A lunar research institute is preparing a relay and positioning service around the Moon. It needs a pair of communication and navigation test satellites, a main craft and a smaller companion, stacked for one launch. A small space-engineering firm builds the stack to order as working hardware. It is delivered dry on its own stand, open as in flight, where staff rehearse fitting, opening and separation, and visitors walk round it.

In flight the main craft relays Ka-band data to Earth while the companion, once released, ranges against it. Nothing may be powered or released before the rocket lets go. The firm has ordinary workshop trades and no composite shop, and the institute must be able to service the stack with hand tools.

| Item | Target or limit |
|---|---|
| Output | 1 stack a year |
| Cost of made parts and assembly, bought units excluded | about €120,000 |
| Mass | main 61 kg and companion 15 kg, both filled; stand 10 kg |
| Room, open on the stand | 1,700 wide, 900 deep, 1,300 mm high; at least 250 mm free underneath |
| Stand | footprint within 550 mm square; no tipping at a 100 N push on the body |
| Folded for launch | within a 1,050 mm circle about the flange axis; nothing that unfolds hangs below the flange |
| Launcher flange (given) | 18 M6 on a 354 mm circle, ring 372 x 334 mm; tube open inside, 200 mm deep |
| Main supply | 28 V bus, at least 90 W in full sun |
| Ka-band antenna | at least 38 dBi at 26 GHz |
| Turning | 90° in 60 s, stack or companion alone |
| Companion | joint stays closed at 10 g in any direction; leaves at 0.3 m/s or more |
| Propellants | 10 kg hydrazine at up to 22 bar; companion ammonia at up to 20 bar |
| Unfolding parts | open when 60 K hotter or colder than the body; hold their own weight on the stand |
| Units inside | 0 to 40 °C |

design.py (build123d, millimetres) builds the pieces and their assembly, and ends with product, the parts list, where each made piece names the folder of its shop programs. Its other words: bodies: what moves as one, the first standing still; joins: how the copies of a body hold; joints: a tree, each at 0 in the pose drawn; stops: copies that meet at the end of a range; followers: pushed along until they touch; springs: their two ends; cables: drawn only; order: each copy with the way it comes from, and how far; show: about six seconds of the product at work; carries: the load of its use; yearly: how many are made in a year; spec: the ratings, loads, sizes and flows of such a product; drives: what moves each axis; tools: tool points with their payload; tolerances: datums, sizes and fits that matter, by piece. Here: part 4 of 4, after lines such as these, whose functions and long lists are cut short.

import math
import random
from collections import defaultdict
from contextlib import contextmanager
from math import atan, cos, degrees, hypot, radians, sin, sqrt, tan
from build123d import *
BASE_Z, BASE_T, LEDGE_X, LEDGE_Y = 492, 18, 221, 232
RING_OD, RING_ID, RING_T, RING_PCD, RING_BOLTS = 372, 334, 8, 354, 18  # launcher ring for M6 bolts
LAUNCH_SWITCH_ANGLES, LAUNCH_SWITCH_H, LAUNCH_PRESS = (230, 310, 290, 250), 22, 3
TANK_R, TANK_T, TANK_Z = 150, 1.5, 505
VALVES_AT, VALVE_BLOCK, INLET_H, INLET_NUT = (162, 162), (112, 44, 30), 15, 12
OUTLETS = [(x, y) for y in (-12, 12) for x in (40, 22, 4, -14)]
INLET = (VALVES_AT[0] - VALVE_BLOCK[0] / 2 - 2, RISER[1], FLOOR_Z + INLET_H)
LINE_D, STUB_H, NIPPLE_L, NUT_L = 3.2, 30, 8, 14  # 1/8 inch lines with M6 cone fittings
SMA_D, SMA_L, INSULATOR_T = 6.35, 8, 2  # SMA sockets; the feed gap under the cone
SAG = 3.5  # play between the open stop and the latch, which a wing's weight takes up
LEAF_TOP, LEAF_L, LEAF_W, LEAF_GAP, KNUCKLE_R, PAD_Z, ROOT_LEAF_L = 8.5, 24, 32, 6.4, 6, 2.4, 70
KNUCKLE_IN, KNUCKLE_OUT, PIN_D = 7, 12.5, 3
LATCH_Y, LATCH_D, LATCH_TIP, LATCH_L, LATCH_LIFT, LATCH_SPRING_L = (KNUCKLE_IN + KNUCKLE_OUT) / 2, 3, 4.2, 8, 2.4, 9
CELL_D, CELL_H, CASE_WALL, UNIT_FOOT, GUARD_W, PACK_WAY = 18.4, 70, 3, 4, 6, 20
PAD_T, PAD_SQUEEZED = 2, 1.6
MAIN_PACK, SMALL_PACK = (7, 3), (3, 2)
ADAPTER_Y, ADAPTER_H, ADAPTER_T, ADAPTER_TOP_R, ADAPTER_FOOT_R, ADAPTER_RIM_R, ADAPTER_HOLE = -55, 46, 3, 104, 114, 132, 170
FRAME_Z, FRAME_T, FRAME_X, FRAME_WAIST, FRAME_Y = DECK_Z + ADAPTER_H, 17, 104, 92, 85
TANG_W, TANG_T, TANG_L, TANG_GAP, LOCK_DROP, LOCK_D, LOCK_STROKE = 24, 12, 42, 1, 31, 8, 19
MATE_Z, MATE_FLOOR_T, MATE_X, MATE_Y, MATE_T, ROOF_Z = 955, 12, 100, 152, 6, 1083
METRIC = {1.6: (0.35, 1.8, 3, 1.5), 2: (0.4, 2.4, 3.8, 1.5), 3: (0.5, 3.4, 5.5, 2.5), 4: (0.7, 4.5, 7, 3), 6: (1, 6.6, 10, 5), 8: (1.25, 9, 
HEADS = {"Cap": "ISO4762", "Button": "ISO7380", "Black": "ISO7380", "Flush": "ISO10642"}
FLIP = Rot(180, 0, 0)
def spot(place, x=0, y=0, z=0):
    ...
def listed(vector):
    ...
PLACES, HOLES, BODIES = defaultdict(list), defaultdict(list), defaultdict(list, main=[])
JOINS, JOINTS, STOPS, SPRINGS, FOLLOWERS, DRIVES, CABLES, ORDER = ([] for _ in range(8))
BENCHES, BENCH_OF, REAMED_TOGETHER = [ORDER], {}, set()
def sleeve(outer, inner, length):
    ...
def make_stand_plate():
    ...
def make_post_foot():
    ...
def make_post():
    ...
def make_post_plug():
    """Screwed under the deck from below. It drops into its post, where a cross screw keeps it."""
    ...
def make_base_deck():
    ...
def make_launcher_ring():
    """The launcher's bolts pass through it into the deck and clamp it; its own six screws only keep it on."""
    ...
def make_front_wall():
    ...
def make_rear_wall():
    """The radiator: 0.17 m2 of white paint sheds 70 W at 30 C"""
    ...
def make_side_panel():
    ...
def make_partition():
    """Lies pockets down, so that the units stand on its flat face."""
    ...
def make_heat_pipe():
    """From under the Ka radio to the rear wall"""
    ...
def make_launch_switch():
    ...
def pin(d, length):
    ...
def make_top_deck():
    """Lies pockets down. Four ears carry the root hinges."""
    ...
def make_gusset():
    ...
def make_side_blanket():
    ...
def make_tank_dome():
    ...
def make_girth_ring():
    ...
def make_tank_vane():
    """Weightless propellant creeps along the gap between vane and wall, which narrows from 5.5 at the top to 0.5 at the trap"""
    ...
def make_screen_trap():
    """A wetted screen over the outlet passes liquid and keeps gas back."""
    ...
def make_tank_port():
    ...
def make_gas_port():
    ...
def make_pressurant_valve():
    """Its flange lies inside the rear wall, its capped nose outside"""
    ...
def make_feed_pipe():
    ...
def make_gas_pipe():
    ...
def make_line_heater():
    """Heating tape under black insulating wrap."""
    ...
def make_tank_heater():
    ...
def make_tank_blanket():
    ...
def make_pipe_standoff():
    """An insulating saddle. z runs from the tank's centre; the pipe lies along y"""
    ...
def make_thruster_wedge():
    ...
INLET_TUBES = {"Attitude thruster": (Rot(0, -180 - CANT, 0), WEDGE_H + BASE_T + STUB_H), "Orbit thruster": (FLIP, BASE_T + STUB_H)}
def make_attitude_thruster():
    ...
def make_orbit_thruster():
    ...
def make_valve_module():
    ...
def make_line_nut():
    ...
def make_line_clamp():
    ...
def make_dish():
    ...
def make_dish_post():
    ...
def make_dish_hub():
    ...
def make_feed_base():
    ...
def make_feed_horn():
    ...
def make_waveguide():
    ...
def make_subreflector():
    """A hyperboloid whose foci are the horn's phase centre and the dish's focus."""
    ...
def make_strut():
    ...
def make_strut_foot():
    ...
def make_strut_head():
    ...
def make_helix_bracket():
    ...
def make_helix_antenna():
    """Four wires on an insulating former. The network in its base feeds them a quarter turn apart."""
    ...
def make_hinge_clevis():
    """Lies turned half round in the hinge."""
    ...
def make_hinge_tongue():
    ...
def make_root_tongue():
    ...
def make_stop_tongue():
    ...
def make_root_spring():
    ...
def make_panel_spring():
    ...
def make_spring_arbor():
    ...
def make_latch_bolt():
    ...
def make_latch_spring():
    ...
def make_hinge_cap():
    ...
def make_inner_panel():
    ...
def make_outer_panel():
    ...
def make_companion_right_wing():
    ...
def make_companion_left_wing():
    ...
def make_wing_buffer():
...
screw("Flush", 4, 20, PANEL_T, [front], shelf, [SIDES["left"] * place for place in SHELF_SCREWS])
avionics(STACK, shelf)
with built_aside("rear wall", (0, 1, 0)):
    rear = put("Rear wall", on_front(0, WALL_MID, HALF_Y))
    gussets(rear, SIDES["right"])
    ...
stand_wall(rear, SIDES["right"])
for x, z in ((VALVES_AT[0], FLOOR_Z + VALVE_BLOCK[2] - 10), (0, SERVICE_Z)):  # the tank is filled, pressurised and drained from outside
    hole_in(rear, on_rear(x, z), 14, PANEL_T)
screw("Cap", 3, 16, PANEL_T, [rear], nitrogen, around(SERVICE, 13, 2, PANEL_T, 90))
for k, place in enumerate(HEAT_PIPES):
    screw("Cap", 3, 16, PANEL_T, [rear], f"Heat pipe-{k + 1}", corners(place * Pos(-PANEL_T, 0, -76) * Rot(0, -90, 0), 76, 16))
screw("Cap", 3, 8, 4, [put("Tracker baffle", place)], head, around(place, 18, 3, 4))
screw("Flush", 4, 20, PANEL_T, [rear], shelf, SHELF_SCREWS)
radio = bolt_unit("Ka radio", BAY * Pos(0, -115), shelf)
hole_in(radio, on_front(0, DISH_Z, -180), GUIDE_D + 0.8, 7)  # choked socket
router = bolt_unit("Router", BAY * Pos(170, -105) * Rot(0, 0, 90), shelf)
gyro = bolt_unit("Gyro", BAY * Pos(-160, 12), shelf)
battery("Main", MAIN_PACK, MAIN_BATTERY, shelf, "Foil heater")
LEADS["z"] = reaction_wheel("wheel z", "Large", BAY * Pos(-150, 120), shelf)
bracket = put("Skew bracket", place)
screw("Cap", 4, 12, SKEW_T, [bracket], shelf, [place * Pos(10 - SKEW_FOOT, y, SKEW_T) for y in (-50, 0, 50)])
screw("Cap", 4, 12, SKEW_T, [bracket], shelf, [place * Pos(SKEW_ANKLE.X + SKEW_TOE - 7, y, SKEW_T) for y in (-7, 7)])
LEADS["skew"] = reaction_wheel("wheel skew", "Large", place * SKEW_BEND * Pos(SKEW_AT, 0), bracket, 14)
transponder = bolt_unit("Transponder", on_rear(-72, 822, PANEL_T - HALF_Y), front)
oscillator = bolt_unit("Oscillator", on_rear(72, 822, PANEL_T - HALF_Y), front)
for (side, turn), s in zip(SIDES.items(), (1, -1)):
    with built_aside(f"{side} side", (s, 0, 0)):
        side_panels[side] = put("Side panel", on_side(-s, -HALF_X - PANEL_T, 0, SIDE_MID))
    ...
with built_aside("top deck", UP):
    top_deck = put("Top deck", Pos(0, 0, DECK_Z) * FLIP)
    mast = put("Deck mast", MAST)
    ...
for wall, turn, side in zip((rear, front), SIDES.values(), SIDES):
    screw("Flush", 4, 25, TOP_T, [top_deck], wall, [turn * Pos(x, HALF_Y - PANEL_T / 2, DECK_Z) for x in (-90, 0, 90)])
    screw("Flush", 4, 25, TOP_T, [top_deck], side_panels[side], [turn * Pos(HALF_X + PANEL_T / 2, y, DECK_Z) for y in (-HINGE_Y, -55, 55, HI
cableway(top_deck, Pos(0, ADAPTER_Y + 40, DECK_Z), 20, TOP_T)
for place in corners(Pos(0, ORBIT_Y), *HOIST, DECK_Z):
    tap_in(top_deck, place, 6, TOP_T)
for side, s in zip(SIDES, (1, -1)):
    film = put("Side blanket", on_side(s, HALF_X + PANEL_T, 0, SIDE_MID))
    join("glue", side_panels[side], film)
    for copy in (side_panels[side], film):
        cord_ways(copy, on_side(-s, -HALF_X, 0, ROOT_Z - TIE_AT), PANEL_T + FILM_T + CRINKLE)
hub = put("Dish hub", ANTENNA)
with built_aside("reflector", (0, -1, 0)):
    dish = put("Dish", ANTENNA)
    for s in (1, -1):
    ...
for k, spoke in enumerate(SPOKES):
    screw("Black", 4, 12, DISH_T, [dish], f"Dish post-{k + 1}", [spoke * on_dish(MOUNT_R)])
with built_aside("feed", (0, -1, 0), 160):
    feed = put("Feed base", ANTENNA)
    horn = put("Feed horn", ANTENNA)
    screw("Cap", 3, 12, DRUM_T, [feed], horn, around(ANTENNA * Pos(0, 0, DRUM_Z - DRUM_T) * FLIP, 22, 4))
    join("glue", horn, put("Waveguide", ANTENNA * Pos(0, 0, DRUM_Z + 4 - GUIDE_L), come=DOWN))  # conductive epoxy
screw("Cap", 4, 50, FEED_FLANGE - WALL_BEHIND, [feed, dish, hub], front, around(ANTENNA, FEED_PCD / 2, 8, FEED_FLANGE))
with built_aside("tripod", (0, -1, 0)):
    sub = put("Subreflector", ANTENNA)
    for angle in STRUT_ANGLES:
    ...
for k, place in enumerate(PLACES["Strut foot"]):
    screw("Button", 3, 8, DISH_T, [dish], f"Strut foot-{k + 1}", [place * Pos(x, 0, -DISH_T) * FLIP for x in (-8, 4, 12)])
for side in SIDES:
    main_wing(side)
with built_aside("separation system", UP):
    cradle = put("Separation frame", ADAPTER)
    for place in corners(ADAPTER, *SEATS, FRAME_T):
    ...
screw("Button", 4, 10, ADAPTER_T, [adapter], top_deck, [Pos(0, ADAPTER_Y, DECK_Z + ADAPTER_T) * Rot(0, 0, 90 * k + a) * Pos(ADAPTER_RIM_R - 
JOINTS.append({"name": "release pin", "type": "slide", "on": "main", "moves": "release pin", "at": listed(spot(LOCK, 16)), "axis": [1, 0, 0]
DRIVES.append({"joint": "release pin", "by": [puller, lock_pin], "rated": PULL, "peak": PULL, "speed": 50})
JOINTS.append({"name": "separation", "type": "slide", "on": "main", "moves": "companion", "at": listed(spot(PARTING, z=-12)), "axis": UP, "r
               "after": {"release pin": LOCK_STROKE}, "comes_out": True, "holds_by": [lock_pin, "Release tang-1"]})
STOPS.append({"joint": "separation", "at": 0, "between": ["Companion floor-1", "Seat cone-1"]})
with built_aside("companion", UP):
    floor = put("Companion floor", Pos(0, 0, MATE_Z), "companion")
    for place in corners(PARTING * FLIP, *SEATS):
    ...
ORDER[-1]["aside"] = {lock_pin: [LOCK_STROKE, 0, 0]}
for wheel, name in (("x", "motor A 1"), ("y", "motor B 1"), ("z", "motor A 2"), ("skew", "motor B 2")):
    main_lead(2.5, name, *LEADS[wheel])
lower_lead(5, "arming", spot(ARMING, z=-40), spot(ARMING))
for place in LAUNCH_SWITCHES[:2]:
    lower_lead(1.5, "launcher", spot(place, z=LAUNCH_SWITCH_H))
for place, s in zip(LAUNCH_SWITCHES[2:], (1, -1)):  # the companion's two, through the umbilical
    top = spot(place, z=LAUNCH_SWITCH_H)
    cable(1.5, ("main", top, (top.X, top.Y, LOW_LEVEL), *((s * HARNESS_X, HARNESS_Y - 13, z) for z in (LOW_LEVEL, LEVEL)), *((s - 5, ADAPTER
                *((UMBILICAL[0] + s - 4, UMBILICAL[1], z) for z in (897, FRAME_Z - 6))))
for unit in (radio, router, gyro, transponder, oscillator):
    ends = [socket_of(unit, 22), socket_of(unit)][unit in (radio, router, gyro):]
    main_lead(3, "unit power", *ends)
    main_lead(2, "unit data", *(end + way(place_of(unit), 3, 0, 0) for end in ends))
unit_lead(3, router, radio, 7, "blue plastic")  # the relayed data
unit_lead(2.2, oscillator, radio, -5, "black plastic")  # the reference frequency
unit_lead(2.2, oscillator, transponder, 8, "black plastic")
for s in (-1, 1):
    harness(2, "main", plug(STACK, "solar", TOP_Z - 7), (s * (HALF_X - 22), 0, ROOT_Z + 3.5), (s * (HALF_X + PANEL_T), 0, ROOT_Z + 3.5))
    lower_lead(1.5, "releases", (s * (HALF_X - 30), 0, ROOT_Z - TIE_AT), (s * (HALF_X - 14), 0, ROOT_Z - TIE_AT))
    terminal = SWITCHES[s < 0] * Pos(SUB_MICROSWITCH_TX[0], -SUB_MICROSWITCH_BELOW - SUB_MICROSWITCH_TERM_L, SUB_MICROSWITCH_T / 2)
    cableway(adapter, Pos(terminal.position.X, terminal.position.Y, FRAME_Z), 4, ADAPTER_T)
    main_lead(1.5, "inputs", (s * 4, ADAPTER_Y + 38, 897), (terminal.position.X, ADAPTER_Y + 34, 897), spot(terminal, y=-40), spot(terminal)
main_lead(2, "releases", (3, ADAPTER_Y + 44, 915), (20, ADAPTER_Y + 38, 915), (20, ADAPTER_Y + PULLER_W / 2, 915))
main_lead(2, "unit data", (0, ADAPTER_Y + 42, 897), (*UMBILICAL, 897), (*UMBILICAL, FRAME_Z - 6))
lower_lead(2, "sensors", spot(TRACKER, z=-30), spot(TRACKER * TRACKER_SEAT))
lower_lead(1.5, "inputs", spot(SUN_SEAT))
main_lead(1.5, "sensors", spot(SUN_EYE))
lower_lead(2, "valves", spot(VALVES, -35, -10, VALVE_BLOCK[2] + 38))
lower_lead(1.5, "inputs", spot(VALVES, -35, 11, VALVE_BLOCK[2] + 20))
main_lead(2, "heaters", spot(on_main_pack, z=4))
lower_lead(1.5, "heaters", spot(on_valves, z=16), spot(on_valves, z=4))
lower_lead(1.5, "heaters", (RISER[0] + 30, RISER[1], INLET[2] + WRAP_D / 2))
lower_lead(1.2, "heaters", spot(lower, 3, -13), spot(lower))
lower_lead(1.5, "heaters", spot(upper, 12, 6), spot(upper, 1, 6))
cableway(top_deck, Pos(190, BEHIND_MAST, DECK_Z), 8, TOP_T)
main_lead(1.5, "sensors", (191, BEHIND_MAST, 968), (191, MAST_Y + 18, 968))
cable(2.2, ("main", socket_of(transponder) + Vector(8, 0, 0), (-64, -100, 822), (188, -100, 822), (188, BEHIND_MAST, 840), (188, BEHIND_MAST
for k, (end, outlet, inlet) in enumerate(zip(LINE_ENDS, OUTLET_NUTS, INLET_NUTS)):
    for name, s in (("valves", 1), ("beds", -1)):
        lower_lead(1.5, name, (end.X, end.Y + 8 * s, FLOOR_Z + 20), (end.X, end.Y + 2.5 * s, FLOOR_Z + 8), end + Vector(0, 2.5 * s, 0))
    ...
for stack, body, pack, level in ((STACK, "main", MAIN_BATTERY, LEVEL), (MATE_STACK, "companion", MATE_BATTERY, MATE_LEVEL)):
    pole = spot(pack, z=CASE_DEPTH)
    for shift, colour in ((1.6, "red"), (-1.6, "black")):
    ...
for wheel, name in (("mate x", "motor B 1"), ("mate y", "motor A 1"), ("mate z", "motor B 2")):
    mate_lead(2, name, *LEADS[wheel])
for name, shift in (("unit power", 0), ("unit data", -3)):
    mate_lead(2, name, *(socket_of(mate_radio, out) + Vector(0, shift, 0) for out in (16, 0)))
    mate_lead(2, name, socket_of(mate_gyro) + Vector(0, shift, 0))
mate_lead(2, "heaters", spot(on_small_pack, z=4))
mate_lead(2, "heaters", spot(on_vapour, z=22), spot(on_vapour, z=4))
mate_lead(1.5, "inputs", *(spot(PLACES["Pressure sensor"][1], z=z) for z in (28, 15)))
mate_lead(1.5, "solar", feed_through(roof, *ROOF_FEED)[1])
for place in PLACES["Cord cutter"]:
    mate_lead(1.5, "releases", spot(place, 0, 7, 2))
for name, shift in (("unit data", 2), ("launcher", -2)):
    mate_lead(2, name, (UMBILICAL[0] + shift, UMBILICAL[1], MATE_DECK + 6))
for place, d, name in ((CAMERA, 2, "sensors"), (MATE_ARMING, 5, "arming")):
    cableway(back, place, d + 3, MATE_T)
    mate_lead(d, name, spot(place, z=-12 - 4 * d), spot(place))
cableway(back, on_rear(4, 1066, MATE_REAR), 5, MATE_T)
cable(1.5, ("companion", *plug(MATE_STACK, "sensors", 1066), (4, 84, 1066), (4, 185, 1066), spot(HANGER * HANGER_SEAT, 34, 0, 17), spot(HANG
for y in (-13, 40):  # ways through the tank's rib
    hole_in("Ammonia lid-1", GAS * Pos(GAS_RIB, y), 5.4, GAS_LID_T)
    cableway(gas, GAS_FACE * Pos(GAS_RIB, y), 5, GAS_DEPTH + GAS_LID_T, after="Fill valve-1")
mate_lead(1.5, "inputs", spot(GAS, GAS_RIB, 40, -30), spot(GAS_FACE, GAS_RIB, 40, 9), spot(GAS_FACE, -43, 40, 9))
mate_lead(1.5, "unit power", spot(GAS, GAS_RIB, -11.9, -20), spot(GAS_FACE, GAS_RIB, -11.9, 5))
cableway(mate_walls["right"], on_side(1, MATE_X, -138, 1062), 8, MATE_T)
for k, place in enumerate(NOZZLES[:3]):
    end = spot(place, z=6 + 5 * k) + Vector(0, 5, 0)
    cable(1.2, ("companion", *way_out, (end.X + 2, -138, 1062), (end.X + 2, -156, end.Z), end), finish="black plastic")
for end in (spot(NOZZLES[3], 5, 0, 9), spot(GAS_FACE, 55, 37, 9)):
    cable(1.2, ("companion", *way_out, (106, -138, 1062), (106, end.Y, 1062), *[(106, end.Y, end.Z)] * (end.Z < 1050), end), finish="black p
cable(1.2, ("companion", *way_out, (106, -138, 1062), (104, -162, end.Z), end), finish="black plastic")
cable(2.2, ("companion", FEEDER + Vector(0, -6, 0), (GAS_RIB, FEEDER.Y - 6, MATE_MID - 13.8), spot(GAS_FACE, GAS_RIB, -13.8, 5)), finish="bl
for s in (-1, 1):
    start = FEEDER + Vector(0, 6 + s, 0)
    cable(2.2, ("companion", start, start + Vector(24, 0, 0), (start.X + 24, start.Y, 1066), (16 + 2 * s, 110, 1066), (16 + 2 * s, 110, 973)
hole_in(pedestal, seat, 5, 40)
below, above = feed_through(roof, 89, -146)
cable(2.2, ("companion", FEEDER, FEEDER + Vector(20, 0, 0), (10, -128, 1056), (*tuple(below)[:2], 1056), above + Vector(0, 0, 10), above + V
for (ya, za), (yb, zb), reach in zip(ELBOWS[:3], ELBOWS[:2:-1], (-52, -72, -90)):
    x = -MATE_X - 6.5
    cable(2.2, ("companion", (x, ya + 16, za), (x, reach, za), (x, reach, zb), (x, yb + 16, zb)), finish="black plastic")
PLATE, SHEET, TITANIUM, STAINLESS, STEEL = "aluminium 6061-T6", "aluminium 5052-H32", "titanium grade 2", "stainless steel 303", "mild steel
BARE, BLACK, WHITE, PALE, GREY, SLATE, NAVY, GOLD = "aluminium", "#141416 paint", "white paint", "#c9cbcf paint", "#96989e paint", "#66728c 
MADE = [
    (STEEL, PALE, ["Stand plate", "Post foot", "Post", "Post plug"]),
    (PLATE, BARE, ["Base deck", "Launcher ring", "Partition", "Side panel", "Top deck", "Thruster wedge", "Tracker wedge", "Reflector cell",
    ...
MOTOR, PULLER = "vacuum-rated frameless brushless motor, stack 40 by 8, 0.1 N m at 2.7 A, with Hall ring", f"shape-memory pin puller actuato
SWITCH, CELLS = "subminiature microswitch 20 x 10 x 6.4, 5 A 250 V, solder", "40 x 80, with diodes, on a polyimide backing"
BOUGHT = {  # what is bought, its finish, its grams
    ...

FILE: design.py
    "Isolation valve": ("manifold isolation valve 12 V 2 W with filter, flow restrictor and EPDM face seals", "stainless steel", 55),
    "Cold-gas thruster": ("cold-gas valve and nozzle M6, 12 V 1 W, 20 mN, EPDM seal", BLACK, 15),
    "Link amplifier": ("Ka-band front end 12 V 3 W, with diplexer, power amplifier and low-noise amplifier", GREY, 45),
    "Aft antenna": ("X-band low-gain horn", PALE, 35),
    "Coax elbow": ("press-in SMA bulkhead elbow with knurled shank", "blackened steel", 5),
    "Corner cube": ("fused silica corner cube 40", "clear", 52),
    "Five cell string": ("string of 5 triple-junction solar cells " + CELLS, "#141a38 plastic", 18),
    "Four cell string": ("string of 4 triple-junction solar cells " + CELLS, "#141a38 plastic", 14),
    "Three cell string": ("string of 3 triple-junction solar cells " + CELLS, "#141a38 plastic", 11),
    "Solar cell": ("triple-junction solar cell " + CELLS, "#141a38 plastic", 3.6),
    "Wheel stator": (MOTOR, "copper", 59.5),
    "Hall board": (MOTOR, "green", 1.5),
    "Wheel rotor": (MOTOR, "nickel", 22.4),
    "Wave washer": ("wave spring washer for bearing 625, 15.6 x 12.8 x 0.2, 20 N", "bright steel", 0.098),
}
STANDARD = {"Bearing inner": "BEARING 625", "Bearing outer": "BEARING 625", "Stop washer": "ISO7089 M4", "Tension washer": "ISO7089 M6", "Nut M3": "ISO4032 M3"}
STANDARD |= {name: f"ISO2338 {name.split()[1]}" for name in PLACES if "Dowel" in name}


def thread(male, d, place, length):
    return {"male": male, "d": d, "pitch": METRIC[d][0], "from": listed(place.position), "to": listed(spot(place, z=length))}


THREADS = {
    **{name: [thread(True, 6, FLIP, 6)] for name in ("Fill valve", "Pressure sensor", "Cold-gas thruster")},
    **{name: [thread(True, 6, place * Pos(0, 0, length - NIPPLE_L), NIPPLE_L)] for name, (place, length) in INLET_TUBES.items()},
    "Valve module": [thread(True, 6, Pos(*outlet, VALVE_BLOCK[2] + 4), NIPPLE_L) for outlet in OUTLETS],
    "Line nut": [thread(False, 6, Pos(), NIPPLE_L - 1)],
    "Launch switch": [thread(True, 8, FLIP, 12)],
    "Antenna feedthrough": [thread(True, 8, FLIP, 10), thread(True, 4, Pos(0, 0, INSULATOR_T), 6)],
}


def threads(name):
    return THREADS.get(name, []) + [thread(False, h["d"], Location(Plane(h["at"], z_dir=h["along"])), h["thread"]) for h in HOLES[name] if "thread" in h]


PIECES = {name: {"folder": name.lower().replace(" ", "_"), "material": material, "finish": finish} for material, finish, names in MADE for name in names}
PIECES |= {name: {"bought": what, "finish": finish, "grams": grams, "threads": threads(name)} for name, (what, finish, grams) in BOUGHT.items()}
PIECES["Wave washer"] |= {"material": "spring steel", "flexible": True}
for name in ("Screen trap", "Pressurant valve"):
    PIECES[name]["material"] = TITANIUM
PIECES |= {f"{name} battery pad": {"bought": f"silicone thermal gap pad {PAD_T} thick, self-adhesive on one side", "material": "silicone", "finish": "grey rubber"} for name in ("Main", "Companion")}
PIECES |= {name: {"bought": f"nylon tubing {name.split()[2]}, wall 0.4", "material": "PA6", "finish": "white plastic"} for name in PLACES if "Cable bush" in name}
PIECES |= {name: {"bought": what} for name, what in STANDARD.items()}
PIECES |= {name: {"bought": f"{HEADS[name.split()[0]]} {name.split()[2]}", "finish": "blackened steel" if "Black" in name else "stainless steel"} for name in PLACES if " screw " in name}


def copies(name, shape):
    return [place * shape for place in PLACES[name]]


if __name__ == "__main__":
    assembly = Compound(children=[
        *copies("Stand plate", make_stand_plate()),  # Stand plate
        *copies("Post foot", make_post_foot()),  # Post foot
        *copies("Post", make_post()),  # Post
        *copies("Post plug", make_post_plug()),  # Post plug
        *copies("Base deck", make_base_deck()),  # Base deck
        *copies("Launcher ring", make_launcher_ring()),  # Launcher ring
        *copies("Launch switch", make_launch_switch()),  # Launch switch
        *copies("Launch plunger", pin(4, BASE_T + RING_T + LAUNCH_PRESS + 6)),  # Launch plunger
        *copies("Thruster wedge", make_thruster_wedge()),  # Thruster wedge
        *copies("Attitude thruster", make_attitude_thruster()),  # Attitude thruster
        *copies("Cable bush 8x18", cable_bush(8, 18)),  # Cable bush 8x18
        *copies("Orbit thruster", make_orbit_thruster()),  # Orbit thruster
        *copies("Sun wedge", make_sun_wedge()),  # Sun wedge
        *copies("Sun sensor", sensor("Sun sensor")),  # Sun sensor
        *copies("Cable bush 5x18", cable_bush(5, 18)),  # Cable bush 5x18
        *copies("Girth ring", make_girth_ring()),  # Girth ring
        *copies("Tank vane", make_tank_vane()),  # Tank vane
        *copies("Tank dome", make_tank_dome()),  # Tank dome
        *copies("Tank port", make_tank_port()),  # Tank port
        *copies("Screen trap", make_screen_trap()),  # Screen trap
        *copies("Gas port", make_gas_port()),  # Gas port
        *copies("Gas pipe", make_gas_pipe()),  # Gas pipe
        *copies("Tank heater", make_tank_heater()),  # Tank heater
        *copies("Tank blanket", make_tank_blanket()),  # Tank blanket
        *copies("Pipe standoff", make_pipe_standoff()),  # Pipe standoff
        *copies("Pressurant valve", make_pressurant_valve()),  # Pressurant valve
        *copies("Feed pipe", make_feed_pipe()),  # Feed pipe
        *copies("Valve module", make_valve_module()),  # Valve module
        *copies("Line heater", make_line_heater()),  # Line heater
        *copies("Line nut", make_line_nut()),  # Line nut
        *copies("Line clamp", make_line_clamp()),  # Line clamp
        *copies("Front wall", make_front_wall()),  # Front wall
        *copies("Gusset", make_gusset()),  # Gusset
        *copies("Cable bush 5x10", cable_bush(5, 10)),  # Cable bush 5x10
        *copies("Dish post", make_dish_post()),  # Dish post
        *copies("Partition", make_partition()),  # Partition
        *copies("Heat pipe", make_heat_pipe()),  # Heat pipe
        *copies("Board tray", make_board_tray()),  # Board tray
        *copies("Power board", make_power_board()),  # Power board
        *copies("Control board", make_control_board()),  # Control board
        *copies("Wheel board", make_wheel_board()),  # Wheel board
        *copies("Tray lid", make_tray_lid()),  # Tray lid
        *copies("Rear wall", make_rear_wall()),  # Rear wall
        *copies("Large wheel bell", make_large_wheel_bell()),  # Large wheel bell
        *copies("Wave washer", make_wave_washer_washer()),  # Wave washer
        *copies("Wheel stator", make_wheel_stator()),  # Wheel stator
        *copies("Hall board", make_hall_board()),  # Hall board
        *copies("Wheel shaft", make_wheel_shaft()),  # Wheel shaft
        *copies("Large flywheel", make_large_flywheel()),  # Large flywheel
        *copies("Wheel rotor", make_wheel_rotor()),  # Wheel rotor
        *copies("Bearing inner", make_bearing_inner()),  # Bearing inner
        *copies("Bearing outer", make_bearing_outer()),  # Bearing outer
        *copies("Large wheel base", make_large_wheel_base()),  # Large wheel base
        *copies("Cable bush 4x10", cable_bush(4, 10)),  # Cable bush 4x10
        *copies("Tracker wedge", make_tracker_wedge()),  # Tracker wedge
        *copies("Star tracker", star_tracker()),  # Star tracker
        *copies("Reflector cell", make_reflector_cell()),  # Reflector cell
        *copies("Corner cube", make_corner_cube()),  # Corner cube
        *copies("Arming plug", sensor("Arming plug")),  # Arming plug
        *copies("Tracker baffle", make_tracker_baffle()),  # Tracker baffle
        *copies("Ka radio", boxed_unit("Ka radio")),  # Ka radio
        *copies("Router", boxed_unit("Router")),  # Router
        *copies("Gyro", boxed_unit("Gyro")),  # Gyro
        *copies("Main battery pad", battery_pad(MAIN_PACK)),  # Main battery pad
        *copies("Main battery", battery_pack(MAIN_PACK)),  # Main battery
        *copies("Main battery case", make_main_battery_case()),  # Main battery case
        *copies("Cable bush 20x3", cable_bush(PACK_WAY, CASE_WALL)),  # Cable bush 20x3
        *copies("Cable bush 8x10", cable_bush(8, 10)),  # Cable bush 8x10
        *copies("Foil heater", make_foil_heater()),  # Foil heater
        *copies("Skew bracket", make_skew_bracket()),  # Skew bracket
        *copies("Transponder", boxed_unit("Transponder")),  # Transponder
        *copies("Oscillator", boxed_unit("Oscillator")),  # Oscillator
        *copies("Side panel", make_side_panel()),  # Side panel
        *copies("Wing release", cord_cutter("Wing release")),  # Wing release
        *copies("Top deck", make_top_deck()),  # Top deck
        *copies("Deck mast", make_deck_mast()),  # Deck mast
        *copies("Monitor camera", sensor("Monitor camera")),  # Monitor camera
        *copies("Mast arm", make_mast_arm()),  # Mast arm
        *copies("Cone antenna", make_cone_antenna()),  # Cone antenna
        *copies("Antenna feedthrough", make_antenna_feedthrough()),  # Antenna feedthrough
        *copies("Wing connector", sensor("Wing connector")),  # Wing connector
        *copies("Cable bush 20x14", cable_bush(20, 14)),  # Cable bush 20x14
        *copies("Side blanket", make_side_blanket()),  # Side blanket
        *copies("Dish hub", make_dish_hub()),  # Dish hub
        *copies("Dish", make_dish()),  # Dish
        *copies("Helix bracket", make_helix_bracket()),  # Helix bracket
        *copies("Helix antenna", make_helix_antenna()),  # Helix antenna
        *copies("Feed base", make_feed_base()),  # Feed base
        *copies("Feed horn", make_feed_horn()),  # Feed horn
        *copies("Waveguide", make_waveguide()),  # Waveguide
        *copies("Subreflector", make_subreflector()),  # Subreflector
        *copies("Strut head", make_strut_head()),  # Strut head
        *copies("Strut", make_strut()),  # Strut
        *copies("Strut foot", make_strut_foot()),  # Strut foot
        *copies("Inner panel", make_inner_panel()),  # Inner panel
        *copies("Cord clamp", make_cord_clamp()),  # Cord clamp
        *copies("Five cell string", cell_string(1, 5)),  # Five cell string
        *copies("Solar cell", cell_string(1, 1)),  # Solar cell
        *copies("Three cell string", cell_string(1, 3)),  # Three cell string
        *copies("Hinge clevis", make_hinge_clevis()),  # Hinge clevis
        *copies("Latch spring", make_latch_spring()),  # Latch spring
        *copies("Latch bolt", make_latch_bolt()),  # Latch bolt
        *copies("Root spring", make_root_spring()),  # Root spring
        *copies("Spring arbor", make_spring_arbor()),  # Spring arbor
        *copies("Root tongue", make_root_tongue()),  # Root tongue
        *copies("Hinge pin", pin(PIN_D, LEAF_W)),  # Hinge pin
        *copies("Panel spring", make_panel_spring()),  # Panel spring
        *copies("Hinge tongue", make_hinge_tongue()),  # Hinge tongue
        *copies("Hinge cap", make_hinge_cap()),  # Hinge cap
        *copies("Outer panel", make_outer_panel()),  # Outer panel
        *copies("Four cell string", cell_string(1, 4)),  # Four cell string
        *copies("Wing buffer", make_wing_buffer()),  # Wing buffer
        *copies("Wing skid", make_wing_skid()),  # Wing skid
        *copies("Cable bush 4x2.5", cable_bush(4, 2.5)),  # Cable bush 4x2.5
        *copies("Separation frame", make_separation_frame()),  # Separation frame
        *copies("Seat cone", make_seat_cone()),  # Seat cone
        *copies("Pusher housing", make_pusher_housing()),  # Pusher housing
        *copies("Pusher spring", make_pusher_spring()),  # Pusher spring
        *copies("Pusher", make_pusher()),  # Pusher
        *copies("Stop washer", sleeve(9, 4.3, 0.8)),  # Stop washer
        *copies("Pin puller", make_pin_puller()),  # Pin puller
        *copies("Release pin", make_release_pin()),  # Release pin
        *copies("Pin keeper", make_pin_keeper()),  # Pin keeper
        *copies("Umbilical socket", umbilical_half("Umbilical socket", FRAME_T + 2, -3)),  # Umbilical socket
        *copies("Switch plunger", make_sub_microswitch_plunger()),  # Switch plunger
        *copies("Separation switch", make_sub_microswitch_case()),  # Separation switch
        *copies("Switch terminals", make_sub_microswitch_terminals()),  # Switch terminals
        *copies("Adapter", make_adapter()),  # Adapter
        *copies("Companion floor", make_companion_floor()),  # Companion floor
        *copies("Tension washer", sleeve(12, 6.4, 1.6)),  # Tension washer
        *copies("Release tang", make_release_tang()),  # Release tang
        *copies("Umbilical plug", umbilical_half("Umbilical plug", MATE_FLOOR_T + 1.8, 3)),  # Umbilical plug
        *copies("Companion battery pad", battery_pad(SMALL_PACK)),  # Companion battery pad
        *copies("Companion battery", battery_pack(SMALL_PACK)),  # Companion battery
        *copies("Companion battery case", make_companion_battery_case()),  # Companion battery case
        *copies("Companion foil heater", make_foil_heater()),  # Companion foil heater
        *copies("Companion gyro", boxed_unit("Companion gyro")),  # Companion gyro
        *copies("Small wheel bell", make_small_wheel_bell()),  # Small wheel bell
        *copies("Small flywheel", make_small_flywheel()),  # Small flywheel
        *copies("Small wheel base", make_small_wheel_base()),  # Small wheel base
        *copies("Companion rear wall", make_companion_rear_wall()),  # Companion rear wall
        *copies("Infrared camera", sensor("Infrared camera")),  # Infrared camera
        *copies("Companion right wall", make_companion_right_wall()),  # Companion right wall
        *copies("Aft antenna", make_aft_antenna()),  # Aft antenna
        *copies("Cable bush 5x6", cable_bush(5, 6)),  # Cable bush 5x6
        *copies("Cord cutter", cord_cutter("Cord cutter")),  # Cord cutter
        *copies("Companion left wall", make_companion_left_wall()),  # Companion left wall
        *copies("Companion radio", boxed_unit("Companion radio")),  # Companion radio
        *copies("Coax elbow", make_coax_elbow()),  # Coax elbow
        *copies("Access cover", make_access_cover()),  # Access cover
        *copies("Lifting lug", make_lifting_lug()),  # Lifting lug
        *copies("Ammonia tank", make_ammonia_tank()),  # Ammonia tank
        *copies("Ammonia lid", make_ammonia_lid()),  # Ammonia lid
        *copies("Fill valve", stud_unit(12, 16)),  # Fill valve
        *copies("Pressure sensor", stud_unit(14, 15)),  # Pressure sensor
        *copies("Cold-gas thruster", stud_unit(10, 38, nozzle=True)),  # Cold-gas thruster
        *copies("Valve cover", make_valve_cover()),  # Valve cover
        *copies("Isolation valve", sensor("Isolation valve")),  # Isolation valve
        *copies("Link base", make_link_base()),  # Link base
        *copies("Link launcher", sensor("Link launcher")),  # Link launcher
        *copies("Link amplifier", make_link_amplifier()),  # Link amplifier
        *copies("Link cup", make_link_cup()),  # Link cup
        *copies("Link probe", make_link_probe()),  # Link probe
        *copies("Companion roof", make_companion_roof()),  # Companion roof
        *copies("Antenna pedestal", make_antenna_pedestal()),  # Antenna pedestal
        *copies("Ground disc", make_ground_disc()),  # Ground disc
        *copies("Crossed dipole", make_crossed_dipole()),  # Crossed dipole
        *copies("Antenna shelf", make_antenna_shelf()),  # Antenna shelf
        *copies("Tracker hanger", make_tracker_hanger()),  # Tracker hanger
        *copies("Small star tracker", sensor("Small star tracker")),  # Small star tracker
        *copies("Small baffle", make_small_baffle()),  # Small baffle
        *copies("Companion right wing", make_companion_right_wing()),  # Companion right wing
        *copies("Tie rail", make_tie_rail()),  # Tie rail
        *copies("Fine sun sensor", sensor("Fine sun sensor")),  # Fine sun sensor
        *copies("Stop tongue", make_stop_tongue()),  # Stop tongue
        *copies("Companion left wing", make_companion_left_wing()),  # Companion left wing
        *copies("Cable bush 4x3", cable_bush(4, 3)),  # Cable bush 4x3
        *copies("Cable bush 4x14", cable_bush(4, 14)),  # Cable bush 4x14
        *copies("Cable bush 8x14", cable_bush(8, 14)),  # Cable bush 8x14
        *copies("Cable bush 5x48", cable_bush(5, 48)),  # Cable bush 5x48
        *copies("Cable bush 8x6", cable_bush(8, 6)),  # Cable bush 8x6
        *copies("Dowel 2.5x6", pin(2.5, 6)),  # Dowel 2.5x6
        *copies("Dowel 2.5x8", pin(2.5, 8)),  # Dowel 2.5x8
        *copies("Dowel 3x8", pin(3, 8)),  # Dowel 3x8
        *copies("Dowel 3x16", pin(3, 16)),  # Dowel 3x16
        *copies("Dowel 3x20", pin(3, 20)),  # Dowel 3x20
        *copies("Dowel 4x26", pin(4, 26)),  # Dowel 4x26
        *copies("Black screw M4x12", make_screw("Black", 4, 12)),  # Black screw M4x12
        *copies("Button screw M3x6", make_screw("Button", 3, 6)),  # Button screw M3x6
        *copies("Button screw M3x8", make_screw("Button", 3, 8)),  # Button screw M3x8
        *copies("Button screw M3x10", make_screw("Button", 3, 10)),  # Button screw M3x10
        *copies("Button screw M3x12", make_screw("Button", 3, 12)),  # Button screw M3x12
        *copies("Button screw M3x16", make_screw("Button", 3, 16)),  # Button screw M3x16
        *copies("Button screw M3x20", make_screw("Button", 3, 20)),  # Button screw M3x20
        *copies("Button screw M4x10", make_screw("Button", 4, 10)),  # Button screw M4x10
        *copies("Cap screw M1.6x16", make_screw("Cap", 1.6, 16)),  # Cap screw M1.6x16
        *copies("Cap screw M2x8", make_screw("Cap", 2, 8)),  # Cap screw M2x8
        *copies("Cap screw M2x12", make_screw("Cap", 2, 12)),  # Cap screw M2x12
        *copies("Cap screw M3x6", make_screw("Cap", 3, 6)),  # Cap screw M3x6
        *copies("Cap screw M3x8", make_screw("Cap", 3, 8)),  # Cap screw M3x8
        *copies("Cap screw M3x10", make_screw("Cap", 3, 10)),  # Cap screw M3x10
        *copies("Cap screw M3x12", make_screw("Cap", 3, 12)),  # Cap screw M3x12
        *copies("Cap screw M3x16", make_screw("Cap", 3, 16)),  # Cap screw M3x16
        *copies("Cap screw M3x20", make_screw("Cap", 3, 20)),  # Cap screw M3x20
        *copies("Cap screw M3x25", make_screw("Cap", 3, 25)),  # Cap screw M3x25
        *copies("Cap screw M3x40", make_screw("Cap", 3, 40)),  # Cap screw M3x40
        *copies("Cap screw M3x45", make_screw("Cap", 3, 45)),  # Cap screw M3x45
        *copies("Cap screw M3x60", make_screw("Cap", 3, 60)),  # Cap screw M3x60
        *copies("Cap screw M4x8", make_screw("Cap", 4, 8)),  # Cap screw M4x8
        *copies("Cap screw M4x10", make_screw("Cap", 4, 10)),  # Cap screw M4x10
        *copies("Cap screw M4x12", make_screw("Cap", 4, 12)),  # Cap screw M4x12
        *copies("Cap screw M4x14", make_screw("Cap", 4, 14)),  # Cap screw M4x14
        *copies("Cap screw M4x16", make_screw("Cap", 4, 16)),  # Cap screw M4x16
        *copies("Cap screw M4x30", make_screw("Cap", 4, 30)),  # Cap screw M4x30
        *copies("Cap screw M4x40", make_screw("Cap", 4, 40)),  # Cap screw M4x40
        *copies("Cap screw M4x50", make_screw("Cap", 4, 50)),  # Cap screw M4x50
        *copies("Cap screw M4x100", make_screw("Cap", 4, 100)),  # Cap screw M4x100
        *copies("Cap screw M6x25", make_screw("Cap", 6, 25)),  # Cap screw M6x25
        *copies("Cap screw M8x45", make_screw("Cap", 8, 45)),  # Cap screw M8x45
        *copies("Flush screw M3x10", make_screw("Flush", 3, 10)),  # Flush screw M3x10
        *copies("Flush screw M4x16", make_screw("Flush", 4, 16)),  # Flush screw M4x16
        *copies("Flush screw M4x20", make_screw("Flush", 4, 20)),  # Flush screw M4x20
        *copies("Flush screw M4x25", make_screw("Flush", 4, 25)),  # Flush screw M4x25
        *copies("Nut M3", make_nut()),  # Nut M3
    ])


def each(word, value):
    return {joint["name"]: value for joint in JOINTS if joint["name"].endswith(word)}


FLAPS, WHEELS = ("companion left", "companion right"), ("x", "y", "z", "skew")
product = {
    "name": "Tiandu-1 and Tiandu-2 lunar test satellites, stacked on their stand",
    "yearly": 1,
    "pieces": PIECES,
    "bodies": BODIES,
    "joins": JOINS,
    "joints": sorted(JOINTS, key=lambda joint: list(BODIES).index(joint["on"])),
    "stops": STOPS,
    "springs": SPRINGS,
    "followers": FOLLOWERS,
    "drives": DRIVES,
    "tolerances": {"together": sorted(map(list, REAMED_TOGETHER))},
    "tools": [{"on": "Separation frame-1", "at": [0, ADAPTER_Y, MATE_Z], "payload_kg": 15}],  # the filled companion
    "carries": [{"on": ["Tank dome-1"], "newtons": 100}],  # a tankful of hydrazine

    # Rails. Each satellite has its own, from the same four boards; the plugs are named as in PLUGS.
    #   Main bus 28 V, 3.6 A steady, 12 A peak, fuse 15 A, arming plug 20 A: 7S3P pack, charged by both wings, 2 A each.
    #     They give 101 W at 25.2 V. The craft takes 36 W, and 93 W while the computer has radio and router switched on.
    #     While these are off, the tank's two heaters, 0.9 A each, stand in for their heat and keep propellant and pack from freezing.
    #   Companion bus 12 V, 2 A: 3S2P pack, charged by roof and wings (2 A).
    #   A comparator on the power board ends the charge at 4.1 V a cell, armed or not; a link in the main pack's plug raises it from three cells to seven.
    #   Every branch has a fuse of its own. 5 V, 1 A and 3.3 V, 0.2 A: a regulator of each on every board that needs it.
    # Inhibits, in series
    #   Bus: the arming plug's first pole, and a transistor that launch switch 1 holds off (on the companion switch 3, through the umbilical).
    #   Valves and releases besides: a transistor that launch switch 2 holds off (on the companion switch 4, through the umbilical), the plug's second
    #     pole, which a test plug leaves open, the control board's high-side switch for each group, and each load's own low-side switch.
    # Loads and inputs
    #   Seven wheel motors, 1.35 A peak, with their Hall rings: "motor", three 3.6 A bridges and one eight-core lead each.
    #   Eight thruster valves and the isolation valve, 0.3 A; on the companion five cold-gas valves and the isolation valve: "valves".
    #   The thrusters' valve and catalyst-bed heaters, 0.7 A in all: "beds".
    #   Two thermal knives, 0.36 A, and the pin puller, 1 A; on the companion two cord cutters, 0.5 A: "releases".
    #   The wings have no motor: springs open them once their cords are cut.
    #   Radios, link front end, router, oscillator and gyros: "unit power"; their CAN and the umbilical's: "unit data".
    #   A data cable joins router and Ka radio; coax takes the oscillator's reference to Ka radio and transponder.
    #   Heaters, each with its own thermostat, on both packs, both tank domes, feed pipe, valve module and ammonia vapour room: "heaters".
    #   Star trackers, cameras and digital sun sensors, 5 V and CAN: "sensors".
    #   Pressure sensors, coarse sun sensor and the two switches that report the companion gone: "inputs".
    "cables": CABLES,
    "order": ORDER,
    "show": [
        {"move": each("latch", LATCH_LIFT), "seconds": 0.2},
        {"move": each("panel", 180 - SAG), "seconds": 0.8},
        {"move": each(("root", *FLAPS), 90 - SAG), "seconds": 0.8},
        {"move": each(("root", *FLAPS), 0), "seconds": 1.2},
        {"move": each("panel", 0), "seconds": 1.2},
        {"move": each("latch", 0) | {"release pin": LOCK_STROKE}, "seconds": 0.3},
        {"move": {"separation": 220} | each(WHEELS, 1440), "seconds": 2, "steady": True},
    ],
    "spec": {"grams": 61000 + 15000 + 10000, "volts": 28, "loads": [{"in": "Tank dome-1", "bar": 22}, {"in": "Ammonia tank-1", "bar": 20}],
             "hot": {f"{name}-{k + 1}": degrees_c for name, degrees_c in (("Foil heater", 35), ("Companion foil heater", 35), ("Tank heater", 25), ("Line heater", 20)) for k in range(len(PLACES[name]))},
             "flows": [{"of": "hydrazine", "bar": 22, "in": [0, 0, TANK_Z - TANK_R - 5], "out": [INLET[0] - 3, *INLET[1:]], "bore": 2}]},
}
